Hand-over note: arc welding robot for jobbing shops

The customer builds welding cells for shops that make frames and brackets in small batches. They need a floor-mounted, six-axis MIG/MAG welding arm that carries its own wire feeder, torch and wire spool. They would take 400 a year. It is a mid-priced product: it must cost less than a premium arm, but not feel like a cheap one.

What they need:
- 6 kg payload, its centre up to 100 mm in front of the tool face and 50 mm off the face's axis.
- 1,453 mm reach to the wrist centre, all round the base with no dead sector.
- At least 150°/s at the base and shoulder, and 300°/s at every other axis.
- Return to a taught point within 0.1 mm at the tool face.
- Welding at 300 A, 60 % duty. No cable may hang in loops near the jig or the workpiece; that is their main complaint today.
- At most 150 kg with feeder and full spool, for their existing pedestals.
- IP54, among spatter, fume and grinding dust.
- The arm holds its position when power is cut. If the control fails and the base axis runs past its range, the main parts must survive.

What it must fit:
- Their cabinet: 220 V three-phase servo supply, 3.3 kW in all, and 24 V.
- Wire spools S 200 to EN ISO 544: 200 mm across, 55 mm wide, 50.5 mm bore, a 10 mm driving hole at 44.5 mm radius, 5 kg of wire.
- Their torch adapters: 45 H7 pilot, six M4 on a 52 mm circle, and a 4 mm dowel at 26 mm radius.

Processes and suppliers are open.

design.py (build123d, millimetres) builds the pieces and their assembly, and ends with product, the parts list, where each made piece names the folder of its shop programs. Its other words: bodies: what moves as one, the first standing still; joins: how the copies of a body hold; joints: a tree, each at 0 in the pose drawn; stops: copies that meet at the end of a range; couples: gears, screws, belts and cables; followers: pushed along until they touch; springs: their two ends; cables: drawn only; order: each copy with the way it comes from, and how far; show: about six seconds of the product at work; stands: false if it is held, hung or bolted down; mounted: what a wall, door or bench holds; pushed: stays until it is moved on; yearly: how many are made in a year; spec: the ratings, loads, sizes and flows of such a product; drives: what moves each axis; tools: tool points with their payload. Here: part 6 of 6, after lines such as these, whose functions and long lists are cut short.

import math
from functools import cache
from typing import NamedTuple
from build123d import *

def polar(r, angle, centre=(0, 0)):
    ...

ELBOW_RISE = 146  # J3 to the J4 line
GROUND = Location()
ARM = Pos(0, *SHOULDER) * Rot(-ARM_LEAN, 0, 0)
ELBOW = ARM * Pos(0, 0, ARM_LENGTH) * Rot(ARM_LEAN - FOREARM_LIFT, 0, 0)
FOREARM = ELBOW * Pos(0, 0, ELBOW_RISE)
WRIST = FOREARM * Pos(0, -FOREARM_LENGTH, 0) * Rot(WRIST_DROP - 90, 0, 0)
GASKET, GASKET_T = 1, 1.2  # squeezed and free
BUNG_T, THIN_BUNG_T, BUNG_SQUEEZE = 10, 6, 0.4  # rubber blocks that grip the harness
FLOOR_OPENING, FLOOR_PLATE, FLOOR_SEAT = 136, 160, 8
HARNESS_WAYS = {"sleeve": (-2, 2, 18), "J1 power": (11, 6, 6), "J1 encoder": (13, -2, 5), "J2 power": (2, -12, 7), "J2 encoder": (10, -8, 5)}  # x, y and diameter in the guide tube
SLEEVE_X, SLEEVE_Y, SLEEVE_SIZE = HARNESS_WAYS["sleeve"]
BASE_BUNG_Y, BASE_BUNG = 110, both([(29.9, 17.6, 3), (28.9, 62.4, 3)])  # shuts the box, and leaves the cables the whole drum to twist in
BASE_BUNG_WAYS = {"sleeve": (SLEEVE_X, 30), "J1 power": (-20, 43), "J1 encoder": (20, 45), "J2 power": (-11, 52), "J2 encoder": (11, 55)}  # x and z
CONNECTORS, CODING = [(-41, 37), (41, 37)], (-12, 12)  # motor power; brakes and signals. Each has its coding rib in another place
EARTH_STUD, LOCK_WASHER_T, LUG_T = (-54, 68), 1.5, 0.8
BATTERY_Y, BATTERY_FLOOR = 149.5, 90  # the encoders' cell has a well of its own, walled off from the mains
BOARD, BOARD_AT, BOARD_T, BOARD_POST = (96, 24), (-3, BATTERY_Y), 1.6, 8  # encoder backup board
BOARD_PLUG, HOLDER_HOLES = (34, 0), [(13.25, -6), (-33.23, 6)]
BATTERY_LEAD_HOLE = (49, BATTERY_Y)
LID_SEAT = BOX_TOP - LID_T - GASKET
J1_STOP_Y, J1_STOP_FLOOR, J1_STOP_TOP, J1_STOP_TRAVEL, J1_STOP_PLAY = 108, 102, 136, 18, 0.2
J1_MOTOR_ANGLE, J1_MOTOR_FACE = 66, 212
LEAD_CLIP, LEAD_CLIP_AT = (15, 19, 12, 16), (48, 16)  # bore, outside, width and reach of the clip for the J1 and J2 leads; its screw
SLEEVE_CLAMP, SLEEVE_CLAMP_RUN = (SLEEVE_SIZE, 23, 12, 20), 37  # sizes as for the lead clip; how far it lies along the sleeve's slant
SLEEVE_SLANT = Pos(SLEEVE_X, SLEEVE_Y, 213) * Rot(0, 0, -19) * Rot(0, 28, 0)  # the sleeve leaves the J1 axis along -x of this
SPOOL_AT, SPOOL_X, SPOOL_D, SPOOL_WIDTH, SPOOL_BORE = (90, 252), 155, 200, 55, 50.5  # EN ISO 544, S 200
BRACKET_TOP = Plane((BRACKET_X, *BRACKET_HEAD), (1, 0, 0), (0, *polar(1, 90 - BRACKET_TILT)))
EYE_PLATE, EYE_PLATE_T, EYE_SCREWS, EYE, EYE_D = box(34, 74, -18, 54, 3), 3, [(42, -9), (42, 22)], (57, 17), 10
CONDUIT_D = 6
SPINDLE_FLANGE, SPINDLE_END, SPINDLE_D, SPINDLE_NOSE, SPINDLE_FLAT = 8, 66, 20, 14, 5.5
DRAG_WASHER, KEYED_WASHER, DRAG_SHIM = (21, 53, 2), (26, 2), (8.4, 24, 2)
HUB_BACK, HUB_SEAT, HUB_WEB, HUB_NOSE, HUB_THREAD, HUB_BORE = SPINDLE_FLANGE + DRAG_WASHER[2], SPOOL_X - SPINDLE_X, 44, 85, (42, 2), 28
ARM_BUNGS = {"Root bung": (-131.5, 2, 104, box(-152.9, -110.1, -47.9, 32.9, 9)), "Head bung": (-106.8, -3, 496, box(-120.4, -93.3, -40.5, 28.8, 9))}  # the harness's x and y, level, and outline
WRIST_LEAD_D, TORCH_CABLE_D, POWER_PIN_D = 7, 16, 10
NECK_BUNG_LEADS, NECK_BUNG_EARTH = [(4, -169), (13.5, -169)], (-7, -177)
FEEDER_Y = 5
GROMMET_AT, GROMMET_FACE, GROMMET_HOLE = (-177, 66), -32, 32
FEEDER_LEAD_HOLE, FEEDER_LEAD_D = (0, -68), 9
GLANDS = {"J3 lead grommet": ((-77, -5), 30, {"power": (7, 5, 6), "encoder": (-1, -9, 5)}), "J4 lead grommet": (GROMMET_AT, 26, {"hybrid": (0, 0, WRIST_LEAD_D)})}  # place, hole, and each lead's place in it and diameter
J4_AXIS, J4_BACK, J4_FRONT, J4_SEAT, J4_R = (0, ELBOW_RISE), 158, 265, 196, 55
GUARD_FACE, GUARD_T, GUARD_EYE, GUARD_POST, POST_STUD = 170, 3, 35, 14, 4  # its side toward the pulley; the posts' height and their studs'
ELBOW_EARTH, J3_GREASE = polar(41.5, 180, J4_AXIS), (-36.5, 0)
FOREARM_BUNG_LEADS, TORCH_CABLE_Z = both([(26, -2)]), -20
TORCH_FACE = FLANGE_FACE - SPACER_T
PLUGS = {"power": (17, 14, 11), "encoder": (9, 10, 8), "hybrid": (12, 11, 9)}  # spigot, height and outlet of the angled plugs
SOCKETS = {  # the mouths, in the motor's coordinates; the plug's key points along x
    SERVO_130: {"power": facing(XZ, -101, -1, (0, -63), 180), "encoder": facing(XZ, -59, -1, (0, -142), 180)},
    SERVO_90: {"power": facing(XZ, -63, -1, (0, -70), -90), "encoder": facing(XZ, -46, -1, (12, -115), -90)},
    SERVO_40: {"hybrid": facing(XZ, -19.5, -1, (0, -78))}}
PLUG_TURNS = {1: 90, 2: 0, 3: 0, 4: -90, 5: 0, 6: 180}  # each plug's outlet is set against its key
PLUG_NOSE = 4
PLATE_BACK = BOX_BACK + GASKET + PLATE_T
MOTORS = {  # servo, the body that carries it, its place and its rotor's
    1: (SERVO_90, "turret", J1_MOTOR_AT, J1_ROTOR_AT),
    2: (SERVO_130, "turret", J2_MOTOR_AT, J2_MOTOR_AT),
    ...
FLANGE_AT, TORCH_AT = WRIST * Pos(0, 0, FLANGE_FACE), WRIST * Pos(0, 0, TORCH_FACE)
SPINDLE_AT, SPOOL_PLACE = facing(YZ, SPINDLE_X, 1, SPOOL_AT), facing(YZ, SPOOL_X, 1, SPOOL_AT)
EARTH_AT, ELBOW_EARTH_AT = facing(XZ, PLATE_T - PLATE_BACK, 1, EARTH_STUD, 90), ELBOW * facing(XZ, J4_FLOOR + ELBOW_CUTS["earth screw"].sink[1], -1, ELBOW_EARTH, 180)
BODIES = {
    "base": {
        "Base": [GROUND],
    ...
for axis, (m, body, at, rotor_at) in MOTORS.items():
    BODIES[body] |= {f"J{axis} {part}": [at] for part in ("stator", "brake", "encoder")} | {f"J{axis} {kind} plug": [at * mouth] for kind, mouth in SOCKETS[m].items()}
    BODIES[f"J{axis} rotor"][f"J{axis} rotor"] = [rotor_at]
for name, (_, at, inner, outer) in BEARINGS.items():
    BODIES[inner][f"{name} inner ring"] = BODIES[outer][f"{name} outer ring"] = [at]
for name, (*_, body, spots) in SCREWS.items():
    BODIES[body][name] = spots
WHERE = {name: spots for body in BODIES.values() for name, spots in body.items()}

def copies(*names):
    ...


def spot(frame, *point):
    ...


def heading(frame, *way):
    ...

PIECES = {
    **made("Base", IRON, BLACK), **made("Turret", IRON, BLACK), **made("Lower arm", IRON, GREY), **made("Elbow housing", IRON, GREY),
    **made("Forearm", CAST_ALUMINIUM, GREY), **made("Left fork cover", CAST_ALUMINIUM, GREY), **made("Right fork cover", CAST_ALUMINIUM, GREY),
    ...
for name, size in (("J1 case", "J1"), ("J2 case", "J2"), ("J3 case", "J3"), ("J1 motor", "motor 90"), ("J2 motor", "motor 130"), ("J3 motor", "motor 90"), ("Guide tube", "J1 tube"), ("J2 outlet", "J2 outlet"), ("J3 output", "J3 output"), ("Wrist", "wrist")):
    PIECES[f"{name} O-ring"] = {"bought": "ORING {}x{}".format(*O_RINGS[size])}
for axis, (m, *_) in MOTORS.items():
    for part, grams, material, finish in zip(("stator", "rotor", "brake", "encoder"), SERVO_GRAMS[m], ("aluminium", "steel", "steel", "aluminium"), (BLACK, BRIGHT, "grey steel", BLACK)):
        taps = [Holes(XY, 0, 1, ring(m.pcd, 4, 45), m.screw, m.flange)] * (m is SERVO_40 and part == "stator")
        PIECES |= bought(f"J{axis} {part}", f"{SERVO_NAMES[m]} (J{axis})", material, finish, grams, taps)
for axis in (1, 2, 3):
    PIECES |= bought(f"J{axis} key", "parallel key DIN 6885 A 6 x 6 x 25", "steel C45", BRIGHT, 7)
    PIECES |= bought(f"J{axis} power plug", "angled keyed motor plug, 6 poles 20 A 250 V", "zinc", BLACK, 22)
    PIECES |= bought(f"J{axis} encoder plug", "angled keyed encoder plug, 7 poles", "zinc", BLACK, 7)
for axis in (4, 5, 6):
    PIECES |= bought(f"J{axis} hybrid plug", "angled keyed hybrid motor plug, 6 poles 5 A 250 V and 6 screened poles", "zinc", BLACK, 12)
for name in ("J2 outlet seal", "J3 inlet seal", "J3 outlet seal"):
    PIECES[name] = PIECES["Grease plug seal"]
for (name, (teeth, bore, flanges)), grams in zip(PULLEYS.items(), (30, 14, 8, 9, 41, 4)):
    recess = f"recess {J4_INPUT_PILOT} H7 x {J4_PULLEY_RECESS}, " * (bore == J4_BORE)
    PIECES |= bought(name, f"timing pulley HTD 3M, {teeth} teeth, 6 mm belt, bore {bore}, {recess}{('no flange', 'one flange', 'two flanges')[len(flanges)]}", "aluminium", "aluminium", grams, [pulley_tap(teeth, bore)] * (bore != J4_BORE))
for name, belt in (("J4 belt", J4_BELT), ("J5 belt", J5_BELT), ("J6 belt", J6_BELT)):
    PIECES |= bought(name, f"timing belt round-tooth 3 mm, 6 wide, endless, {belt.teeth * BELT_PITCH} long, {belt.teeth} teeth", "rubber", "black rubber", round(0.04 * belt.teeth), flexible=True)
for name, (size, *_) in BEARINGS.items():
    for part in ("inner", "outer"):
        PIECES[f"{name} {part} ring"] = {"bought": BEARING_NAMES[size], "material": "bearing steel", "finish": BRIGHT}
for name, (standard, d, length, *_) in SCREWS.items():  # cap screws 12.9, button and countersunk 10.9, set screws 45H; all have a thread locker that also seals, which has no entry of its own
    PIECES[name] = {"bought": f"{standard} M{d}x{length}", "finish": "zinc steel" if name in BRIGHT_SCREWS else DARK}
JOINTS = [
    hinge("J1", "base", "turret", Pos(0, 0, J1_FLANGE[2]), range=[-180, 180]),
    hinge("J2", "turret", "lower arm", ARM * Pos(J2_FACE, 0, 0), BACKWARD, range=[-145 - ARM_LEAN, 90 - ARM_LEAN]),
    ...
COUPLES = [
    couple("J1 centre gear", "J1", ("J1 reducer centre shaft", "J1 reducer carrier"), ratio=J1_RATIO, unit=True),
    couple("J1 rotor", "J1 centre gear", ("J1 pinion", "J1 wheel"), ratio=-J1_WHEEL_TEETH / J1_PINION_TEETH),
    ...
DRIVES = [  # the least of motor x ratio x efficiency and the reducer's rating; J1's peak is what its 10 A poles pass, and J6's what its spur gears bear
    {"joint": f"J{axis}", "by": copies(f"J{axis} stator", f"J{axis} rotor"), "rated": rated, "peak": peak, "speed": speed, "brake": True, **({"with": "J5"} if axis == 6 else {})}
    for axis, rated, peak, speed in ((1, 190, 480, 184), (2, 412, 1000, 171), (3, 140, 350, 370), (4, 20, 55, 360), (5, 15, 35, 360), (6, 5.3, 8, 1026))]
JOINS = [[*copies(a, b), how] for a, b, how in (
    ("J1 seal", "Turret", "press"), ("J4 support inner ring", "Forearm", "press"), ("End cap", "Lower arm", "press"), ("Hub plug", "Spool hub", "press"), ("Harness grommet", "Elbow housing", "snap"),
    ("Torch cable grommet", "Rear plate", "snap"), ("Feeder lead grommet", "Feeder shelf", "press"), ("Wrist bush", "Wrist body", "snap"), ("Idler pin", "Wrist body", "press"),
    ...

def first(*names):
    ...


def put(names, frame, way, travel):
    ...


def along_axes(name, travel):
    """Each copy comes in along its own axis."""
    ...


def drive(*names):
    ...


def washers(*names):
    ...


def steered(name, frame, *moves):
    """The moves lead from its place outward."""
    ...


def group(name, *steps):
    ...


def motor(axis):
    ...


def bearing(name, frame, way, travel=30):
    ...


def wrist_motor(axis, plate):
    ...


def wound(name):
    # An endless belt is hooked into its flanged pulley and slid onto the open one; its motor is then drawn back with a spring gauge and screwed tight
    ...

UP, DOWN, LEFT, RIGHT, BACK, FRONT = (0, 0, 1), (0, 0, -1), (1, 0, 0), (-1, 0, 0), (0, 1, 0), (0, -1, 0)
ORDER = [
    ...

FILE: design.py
    group("J4 motor", motor(4), put("J4 motor pulley", ELBOW, BACK, 20), *drive("J4 motor pulley screw")), steered("@J4 motor", ELBOW, (0, -20, 0), (80, 0, 0)),
    *washers("J4 motor washer"), *drive("J4 motor screw"), wound("J4 belt"),
    put("Elbow earth lock washer", ELBOW, BACK, 260), put("Elbow earth lug", ELBOW, BACK, 260), *drive("Elbow earth screw"),
    put("Guard post", ELBOW, BACK, 260), put("Pulley guard", ELBOW, BACK, 260), *drive("Guard screw"),
    group("rear plate", first("Rear plate"), put("Torch cable grommet", ELBOW, BACK, 20)), put("Rear gasket", ELBOW, BACK, 280), put("@rear plate", ELBOW, BACK, 280), *drive("Rear plate screw"),
    group("J5 reducer", first("J5 reducer case", "J5 reducer output", "J5 reducer input"), put("Wrist cheek", WRIST, LEFT, 20), *drive("J5 output screw"), *washers("J5 zero pin")),
    {"put": ["@J5 reducer"], "path": [[45, 0, 0], [100 * v for v in heading(WRIST, *DOWN)]]}, *drive("J5 case screw"),
    group("wrist",
          first("Wrist body"), put(["Idler pin", "Gear cover pin"], WRIST, LEFT, 30), put(["Cheek pin", "Cheek diamond pin"], WRIST, UP, 70), *drive("J6 grease plug"),
          group("bevel pinion", first("Bevel pinion"), put("Pinion shim", WRIST, LEFT, 30), bearing("Pinion head", WRIST, LEFT), put("J6 wheel key", WRIST, UP, 20), put("J6 wheel", WRIST, LEFT, 20),
                put("Tail shim", WRIST, LEFT, 20), bearing("Pinion tail", WRIST, LEFT)),
          put("@bevel pinion", WRIST, LEFT, 40),
          group("idler", first("J6 idler"), bearing("Idler", WRIST, RIGHT)), put("@idler", WRIST, LEFT, 30), put(["Idler spacer", "Gear gasket"], WRIST, LEFT, 30),
          group("gear cover", first("Gear cover"), bearing("Wrist support", WRIST, LEFT)), put("@gear cover", WRIST, LEFT, 30), *drive("Gear cover screw", "Gear cover top screw"),
          put("Wrist bush", WRIST, UP, 100), put("Wrist O-ring", WRIST, DOWN, 30)),
    put("@wrist", WRIST, DOWN, 120), *drive("Cheek screw"),
    group("flange", first("Tool flange"), put("Tool pin", WRIST, DOWN, 30), group("bearing cap", first("Bearing cap"), put("Zero pin", WRIST, DOWN, 20)), put("@bearing cap", WRIST, UP, 40),
          bearing("Flange", WRIST, UP), put("Ring gear shim", WRIST, UP, 30), put("Ring gear", WRIST, UP, 30), *drive("Ring gear screw")),
    put("@flange", WRIST, DOWN, 50), *drive("Cap screw"),
    group("J6 input", first("J6 input seat"), put("J6 input seal", WRIST, LEFT, 30), bearing("Input pulley", WRIST, LEFT),
          group("input shaft", first("J6 input shaft"), bearing("Input nose", WRIST, LEFT)), put("@input shaft", WRIST, RIGHT, 50)),
    put("@J6 input", WRIST, LEFT, 50), *drive("Input seat screw"), put("J6 pulley", WRIST, LEFT, 30), put("J5 pulley", WRIST, RIGHT, 30), *drive("J6 pulley screw", "J5 pulley screw"),
    wrist_motor(5, "Motor plate-1"), put("@J5 motor", FOREARM, RIGHT, 120), wrist_motor(6, "Motor plate-2"), put("@J6 motor", FOREARM, LEFT, 120),
    *drive("J5 plate screw", "J6 plate screw"), wound("J5 belt"), wound("J6 belt"), put(["J5 hybrid plug", "J6 hybrid plug"], FOREARM, DOWN, 60),
    group("bay cover", first("Bay cover"), put("Bay seal", FOREARM, UP, 70)), put("@bay cover", FOREARM, DOWN, 110), *drive("Bay cover screw"),
    put("Fork gasket-1", FOREARM, LEFT, 30), put("Left fork cover", FOREARM, LEFT, 30), put("Fork gasket-2", FOREARM, RIGHT, 30), put("Right fork cover", FOREARM, RIGHT, 30), *drive("Left cover screw", "Right cover screw"),
    group("connector plate", first("Connector plate"), *drive("Earth screw"), *(put(f"Earth {part}", GROUND, FRONT, 20) for part in ("lock washer", "lug", "nut")),
          put(["Connector socket", "Signal socket"], GROUND, BACK, 30), *drive("Socket screw")),
    put("Connector gasket", GROUND, BACK, 30), put("@connector plate", GROUND, BACK, 50), *washers("Plate lock washer"), *drive("Connector plate screw"), put(["Connector hood", "Signal hood"], GROUND, BACK, 30),
    *(step for axis in (1, 2, 3, 4) for kind in SOCKETS[MOTORS[axis][0]] for step in along_axes(f"J{axis} {kind} plug", 10)),
    put("Feeder shelf", ELBOW, UP, 200), *drive("Shelf screw"), put(["Feeder insulator", "Feeder lead grommet"], ELBOW, UP, 150), put("Wire feeder", ELBOW, UP, 150),
    put(["Feeder washer-1", "Feeder washer-2"], ELBOW, UP, 130), steered("Feeder washer-3", ELBOW, (0, 0, 10), (120, 0, 0)), *drive("Feeder screw"),
    put("Insulating spacer", WRIST, DOWN, 30), put("Torch mount", WRIST, DOWN, 30), *washers("Torch sleeve"), *drive("Torch screw"), put("Torch boot", WRIST, DOWN, 120), put("Torch neck", WRIST, DOWN, 40), *drive("Neck screw"),
    put("Spool bracket", GROUND, LEFT, 80), *drive("Spool bracket screw"), put("Eye plate", Location(BRACKET_TOP), UP, 30), *drive("Eye plate screw"), put("Conduit bushing", Location(BRACKET_TOP), DOWN, 20),
    put("Spool cover", GROUND, LEFT, 100), put("Spool spindle", GROUND, LEFT, 100), *drive("Spindle screw"),
    *(put(name, GROUND, LEFT, 100) for name in ("Drag washer", "Spool hub", "Keyed washer", "Drag spring", "Drag shim")), *drive("Spool cap screw", "Spool drive pin"), put("Hub plug", GROUND, LEFT, 20),
    put(["Spool", "Welding wire"], GROUND, LEFT, 80), put("Spool washer", GROUND, LEFT, 30), put("Spool cap", GROUND, LEFT, 30),
]

# ---------------------------------------------------------------- cables
FRAMES = {"base": GROUND, "turret": GROUND, "lower arm": ARM, "elbow": ELBOW, "forearm": FOREARM, "wrist": WRIST, "flange": WRIST}


def on(body, *points):
    return [(body, (FRAMES[body] * Pos(*p)).position) for p in points]


def out_of(axis, kind, run):
    """From a motor's plug, straight on for a while."""
    (d, height, _), mouth = PLUGS[kind], WHERE[f"J{axis} {kind} plug"][0]
    return [(MOTORS[axis][1], (mouth * Rot(0, 0, PLUG_TURNS[axis]) * Pos(d / 2 + PLUG_NOSE + x, 0, height / 2)).position) for x in (0, run)]


def cable(d, finish, *corners, bend=5):
    """Straight from corner to corner, and round each corner at so many diameters, or at what the straights leave."""
    spots = [p for _, p in corners]
    ways = [(b - a).normalized() for a, b in zip(spots, spots[1:])]
    halves = [0, *(math.tan(math.radians(a.get_angle(b)) / 2) for a, b in zip(ways, ways[1:])), 0]
    most = [(b - a).length / (s + t + 1e-9) for a, b, s, t in zip(spots, spots[1:], halves, halves[1:])]
    through = [(*corners[0], ways[0])]
    for k in range(1, len(spots) - 1):
        reach = min(bend * d, most[k - 1], most[k]) * halves[k]
        for way, side in ((ways[k - 1], -1), (ways[k], 1)):
            point = spots[k] + way * side * reach
            if min((point - through[-1][1]).length, (point - spots[-1]).length) > 2:
                through.append((corners[k][0], point, way))
    through.append((*corners[-1], ways[-1]))
    return {"d": d, "finish": finish, "through": [[body, [round(v, 2) for v in point], [round(v, 3) for v in way]] for body, point, way in through]}


# The cabinet holds the breaker, the drives with their current limits, the fused supplies and the two-channel stop circuit, which cuts the drives and drops the brakes. Its leads end at the base's sockets.
# Power socket, 21 of 24 poles: 220 V three-phase from six servo drives (J1 and J3 4 A, 10 A peak; J2 7.5 A, 13 A peak, on doubled poles; J4 to J6 1 A, 3 A peak).
#   Protective earth comes by its frame contact, and goes to each motor's frame and to the studs on the connector plate and in the elbow.
#   Toothed washers bond the plate to the base. The earth core to the elbow runs inside the sleeve, and is drawn from the sleeve's end
# Signal socket, 44 of 50 poles: 24 V 0.5 A from each drive's brake output to its own brake (12); 5 V 0.1 A and a serial pair between each encoder and its drive (24);
#   24 V 4 A from the welding source to the feeder, on doubled poles, and to its gas valve (6); the collision switch, a closed 24 V loop to a stop input (2).
# Backup board: 3.6 V 0.2 mA from its lithium cell to the six encoders' leads, which it joins behind the signal socket.
# J4 to J6 each have a hybrid lead of 7: four cores of 0.5 mm2, a brake pair, and three screened pairs for the encoder.
# Torch cable, 350 A at 60 % duty: 42 mm2 of copper round the gas tube and wire liner, with the collision loop, 16 across; it warms by about 40 K.
#   Its rear end is a rigid power pin, a sleeved copper tube of 9 x 4.5 (48 mm2), which the feeder clamps. Nothing else grips it as far as the mount's rotary coupling.
# The welding lead (350 A) and the gas hose hang from the welding source straight to the feeder, and are left out with it.
# J1 and J2 have leads of their own. The cores of J3 to J6 and of the feeder share one sleeve as far as the elbow, and have jackets from there on.
# The sleeve's 57 cores fill 60 % of its bore. They lie loose, are rated for 450 degrees of twist in 0.5 m, and take J1's 180 in the 0.29 m from the base bung to the turret's clamp.
# The jacketed leads are rated for 360 degrees a metre
# The harness goes in and out finished and tested, from the base upward, one plug after the other; the sockets' inserts pass the plate's cut-outs and are screwed into their housings.
# The rubber bungs are slit with a knife to take the cables and are pushed in dry. They and the split grommets are drawn whole
SLEEVE, WIRE, EARTH = "black rubber", "#26262a rubber", "#b8c020 rubber"
SOCKET_BACK, SOCKET_Z = PLATE_BACK - 14, CONNECTORS[0][1]
SLEEVE_START, SLEEVE_END = (BASE_BUNG_WAYS["sleeve"][0], BASE_BUNG_Y + 2, BASE_BUNG_WAYS["sleeve"][1]), (-17, *GROMMET_AT)
EYE_AT = Location(BRACKET_TOP) * Pos(*EYE)
CONDUIT = [("turret", [185, 221, 480], [0, 0.48, 0.88]), ("lower arm", [175, 353, 638], [-0.13, 0.73, 0.67]), ("lower arm", [114, 474, 794], [-0.49, 0.18, 0.85]), ("elbow", [22, 394, 942], [-0.27, -0.81, 0.52])]
POWER_X, SIGNAL_X = (x for x, _ in CONNECTORS)
WRIST_COIL = 900  # degrees

def motor_lead(name, socket, low, lane, *onward):
    """From a socket through the base bung, in a slack loop round the drum at the level low, up the J1 guide tube and through its lane in the turret's clip."""
    (x, y, d), (u, z) = HARNESS_WAYS[name], BASE_BUNG_WAYS[name]
    loop = [(*polar(FLOOR_OPENING / 2 - 4, angle), low) for angle in range(135, 360, 45)]
    clip_y, clip_z = LEAD_CLIP_AT[1] - LEAD_CLIP[3] + lane[0], J1_MOTOR_FACE + LEAD_CLIP[1] / 2 + lane[1]
    return cable(d, WIRE, *on("base", (socket[0], SOCKET_BACK, socket[1]), (socket[0], 156, socket[1]), (u, BASE_BUNG_Y + 14, z), (u, 60, z), *loop, (x, y, low)),
                 *on("turret", (x, y, clip_z), (LEAD_CLIP_AT[0] - 12, clip_y, clip_z), (lane[2], clip_y, clip_z)), *onward, bend=3.5)


def through_bung(name, before, after):
    x, y, z, _ = ARM_BUNGS[name]
    return (x, y, z - before), (x, y, z + BUNG_T + after)


def through_gland(name, lead, inside, outside):
    (y, z), _, leads = GLANDS[name]
    return [(x, y + leads[lead][0], z + leads[lead][1]) for x in (inside, outside)]


def wrist_lead(axis, way, side):
    """From the sleeve through the neck bung, up behind the pulley's guard and through the J4 guide tube, then in a slack coil round the torch cable to the forearm bung and the motor."""
    coil, count, behind = [], 20, -(GUARD_FACE - GUARD_T + J4_BACK - GASKET) / 2
    for k in range(count + 1):
        t = k / count
        x, z = polar(side * (13 + 13 * math.sin(math.pi / 2 * min(2 * t, 1))), WRIST_COIL * t * t * (3 - 2 * t), (0, -2 * t - 4 * math.sin(math.pi * t)))
        coil.append((x, -258 - 172 * t, z))
    return cable(WRIST_LEAD_D, WIRE, *on("elbow", (SLEEVE_END[0], GROMMET_AT[0] + 2, GROMMET_AT[1] - 2 * side), (*way, GROMMET_AT[1] + 1 - 2 * side), (*way, 96), (10 * side, behind, 112), (12.5 * side, behind, ELBOW_RISE + 4)),
                 *on("forearm", *coil), *out_of(axis, "hybrid", 1)[:1], bend=3.2)


CABLES = [
    cable(SLEEVE_SIZE, SLEEVE, *on("base", SLEEVE_START, (SLEEVE_START[0], 90, SLEEVE_START[2]), (SLEEVE_X, SLEEVE_Y, SLEEVE_START[2])), *(("turret", (SLEEVE_SLANT * Pos(-run, 0, 0)).position) for run in (0, SLEEVE_CLAMP_RUN + 31)), *on("turret", (-158, 48, 192)),
          *on("lower arm", (-176, 38, -32), (-166, 4, 34), *through_bung("Root bung", 18, 14), (-134, -11, 200), (-123.5, -12, 340), (-112.5, -8, 450), *through_bung("Head bung", 12, 6), (-103, -2, 540)),
          *on("elbow", (-130, -10, 2), (-148, -50, 72), (-136, GROMMET_AT[0], 76), (-66, *GROMMET_AT), SLEEVE_END), bend=3),
    *(cable(d, WIRE, *on("base", (x, SOCKET_BACK, SLEEVE_START[2]), (x, 156, SLEEVE_START[2]), (SLEEVE_START[0], 128, SLEEVE_START[2]), SLEEVE_START))
      for d, x in ((12, POWER_X + 15), (13, SIGNAL_X - 16))),  # the sleeve's power and signal branches
    motor_lead("J1 power", (POWER_X, SOCKET_Z + 5), 27, (3.4, 2.6, 82), *out_of(1, "power", 28)[::-1]),
    motor_lead("J1 encoder", (SIGNAL_X + 2, SOCKET_Z + 5), 36, (2.8, -3.3, 88), *out_of(1, "encoder", 26)[::-1]),
    motor_lead("J2 power", (POWER_X + 12, SOCKET_Z + 11), 44, (-3.2, 2.3, 82), *on("turret", (82, -3, 290), (43, -3, 350)), *out_of(2, "power", 62)[::-1]),
    motor_lead("J2 encoder", (SIGNAL_X - 10, SOCKET_Z + 11), 54, (-2.8, -3.9, 90), *on("turret", (90, -5, 300)), *out_of(2, "encoder", 48)[::-1]),
    cable(6, WIRE, *on("elbow", (SLEEVE_END[0], GROMMET_AT[0] + 3, GROMMET_AT[1] - 3), (4, GROMMET_AT[0] + 3, GROMMET_AT[1] - 3), (-2, -124, 24)), *out_of(3, "power", 33)[::-1], bend=3.2),
    cable(5, WIRE, *on("elbow", (SLEEVE_END[0], GROMMET_AT[0], GROMMET_AT[1] - 5), (0, GROMMET_AT[0], GROMMET_AT[1] - 5), (-4, -130, 16), *through_gland("J3 lead grommet", "encoder", -8, 52)), *out_of(3, "encoder", 8)[::-1]),
    cable(WRIST_LEAD_D, WIRE, *on("elbow", SLEEVE_END, (48, *GROMMET_AT)), *out_of(4, "hybrid", 44)[::-1], bend=3.5),
    wrist_lead(5, NECK_BUNG_LEADS[0], -1),
    wrist_lead(6, NECK_BUNG_LEADS[1], 1),
    cable(4, WIRE, *on("elbow", (SLEEVE_END[0], GROMMET_AT[0] + 5, GROMMET_AT[1]), (-4, GROMMET_AT[0] + 5, GROMMET_AT[1]), (-4, -110, 26), (*FEEDER_LEAD_HOLE, 26), (*FEEDER_LEAD_HOLE, 112), (0, FEEDER_Y - 56, 112))),
    cable(3, EARTH, *on("elbow", (SLEEVE_END[0], GROMMET_AT[0], GROMMET_AT[1] + 5), (*NECK_BUNG_EARTH, GROMMET_AT[1] + 5), (*NECK_BUNG_EARTH, 103), (-27, -179, 107), (ELBOW_EARTH[0], -180, 122), (ELBOW_EARTH[0], -180, ELBOW_RISE - 14))),
    cable(3, EARTH, *on("base", (POWER_X - 17, SOCKET_BACK, SOCKET_Z + 12), (POWER_X - 17, 156, SOCKET_Z + 12), (POWER_X, 156, EARTH_STUD[1]), (EARTH_STUD[0] + 30, 156, EARTH_STUD[1])),
          *(("base", (EARTH_AT * Pos(0, y, LOCK_WASHER_T + 2.4)).position) for y in (-30, -16))),
    cable(3, "#b02020 rubber", *on("base", (BATTERY_LEAD_HOLE[0], SOCKET_BACK, SOCKET_Z + 11), (*BATTERY_LEAD_HOLE, SOCKET_Z + 11), (*BATTERY_LEAD_HOLE, LID_SEAT - 1.5),
                                    *((BOARD_AT[0] + BOARD_PLUG[0], BATTERY_Y, z) for z in (LID_SEAT - 1.5, BATTERY_FLOOR + BOARD_POST + BOARD_T)))),
    cable(POWER_PIN_D, "#c4c4c4 rubber", *on("elbow", (0, FEEDER_Y - 90, ELBOW_RISE), (0, -J4_BACK - 2, ELBOW_RISE))),
    cable(TORCH_CABLE_D, SLEEVE, *on("elbow", (0, -J4_BACK - 2, ELBOW_RISE)), *on("forearm", (0, -290, 0), (0, -420, TORCH_CABLE_Z), (0, -610, TORCH_CABLE_Z)), *on("wrist", (0, 0, 52), (0, 0, TORCH_FACE - 50)), bend=3.7),
    {"d": CONDUIT_D, "finish": SLEEVE, "through": [["turret", spot(EYE_AT, 0, 0, 0), heading(EYE_AT, *UP)], *map(list, CONDUIT), ["elbow", spot(ELBOW, 0, FEEDER_Y + 59, ELBOW_RISE), heading(ELBOW, *FRONT)]]},
    cable(1.2, "bright steel", *on("turret", (SPOOL_X + SPOOL_WIDTH / 2 + 6, *polar(SPOOL_D / 2 - 1.9, 0, SPOOL_AT))), ("turret", EYE_AT.position)),
]

product = {
    "name": "Six-axis arc welding robot, 6 kg, 1453 mm",
    "yearly": 400,
    "pieces": PIECES,
    "bodies": {body: copies(*names) for body, names in BODIES.items()},
    "joins": JOINS,
    "joints": JOINTS,
    "couples": COUPLES,
    "followers": [{"joint": "J1 stop", "between": copies("J1 stop", "J1 dog"), "pushed": True}],
    "stops": [{"joint": "J1 stop", "at": way * J1_STOP_TRAVEL, "between": copies(copy, "Base")} for way, copy in zip((1, -1), copies("Crush tube"))],
    "springs": [{"copy": "Drag spring-1", "from": ["turret", spot(SPINDLE_AT, 0, 0, HUB_WEB + KEYED_WASHER[1])], "to": ["turret", spot(SPINDLE_AT, 0, 0, SPINDLE_END)]}],
    "drives": DRIVES,
    "tools": [{"on": "Tool flange-1", "at": spot(FLANGE_AT, 0, 0, 0), "payload_kg": 6}],
    "cables": CABLES,
    "order": ORDER,
    "stands": False,
    "mounted": ["Base-1"],
    "show": [
        {"move": {"J1": -35, "J2": -45, "J3": 5, "J4": 25, "J5": 25, "J6": -180}, "seconds": 1.6},
        {"move": {"J1": 35, "J2": -50, "J3": 12, "J4": -25, "J5": 20, "J6": 190, "spool": 120}, "seconds": 2.8, "steady": True},
        {"move": {"J1": 55, "J2": -10, "J3": 20, "J4": -70, "J5": 70, "J6": 90}, "seconds": 1},
        {"move": {"J1": 0, "J2": 0, "J3": 0, "J4": 0, "J5": 0, "J6": 0}, "seconds": 1.2}],
    "spec": {
        "grams": 125000 + 10500,
        "volts": 220, "watts": 3300, "ip": 54,
        "loads": [{"on": "Tool flange-1", "newtons": 180, "way": [0, 0, -1]}, {"on": "Feeder shelf-1", "newtons": 150, "way": [0, 0, -1]}, {"on": "Spool bracket-1", "newtons": 200, "way": [0, 0, -1]}]},
}
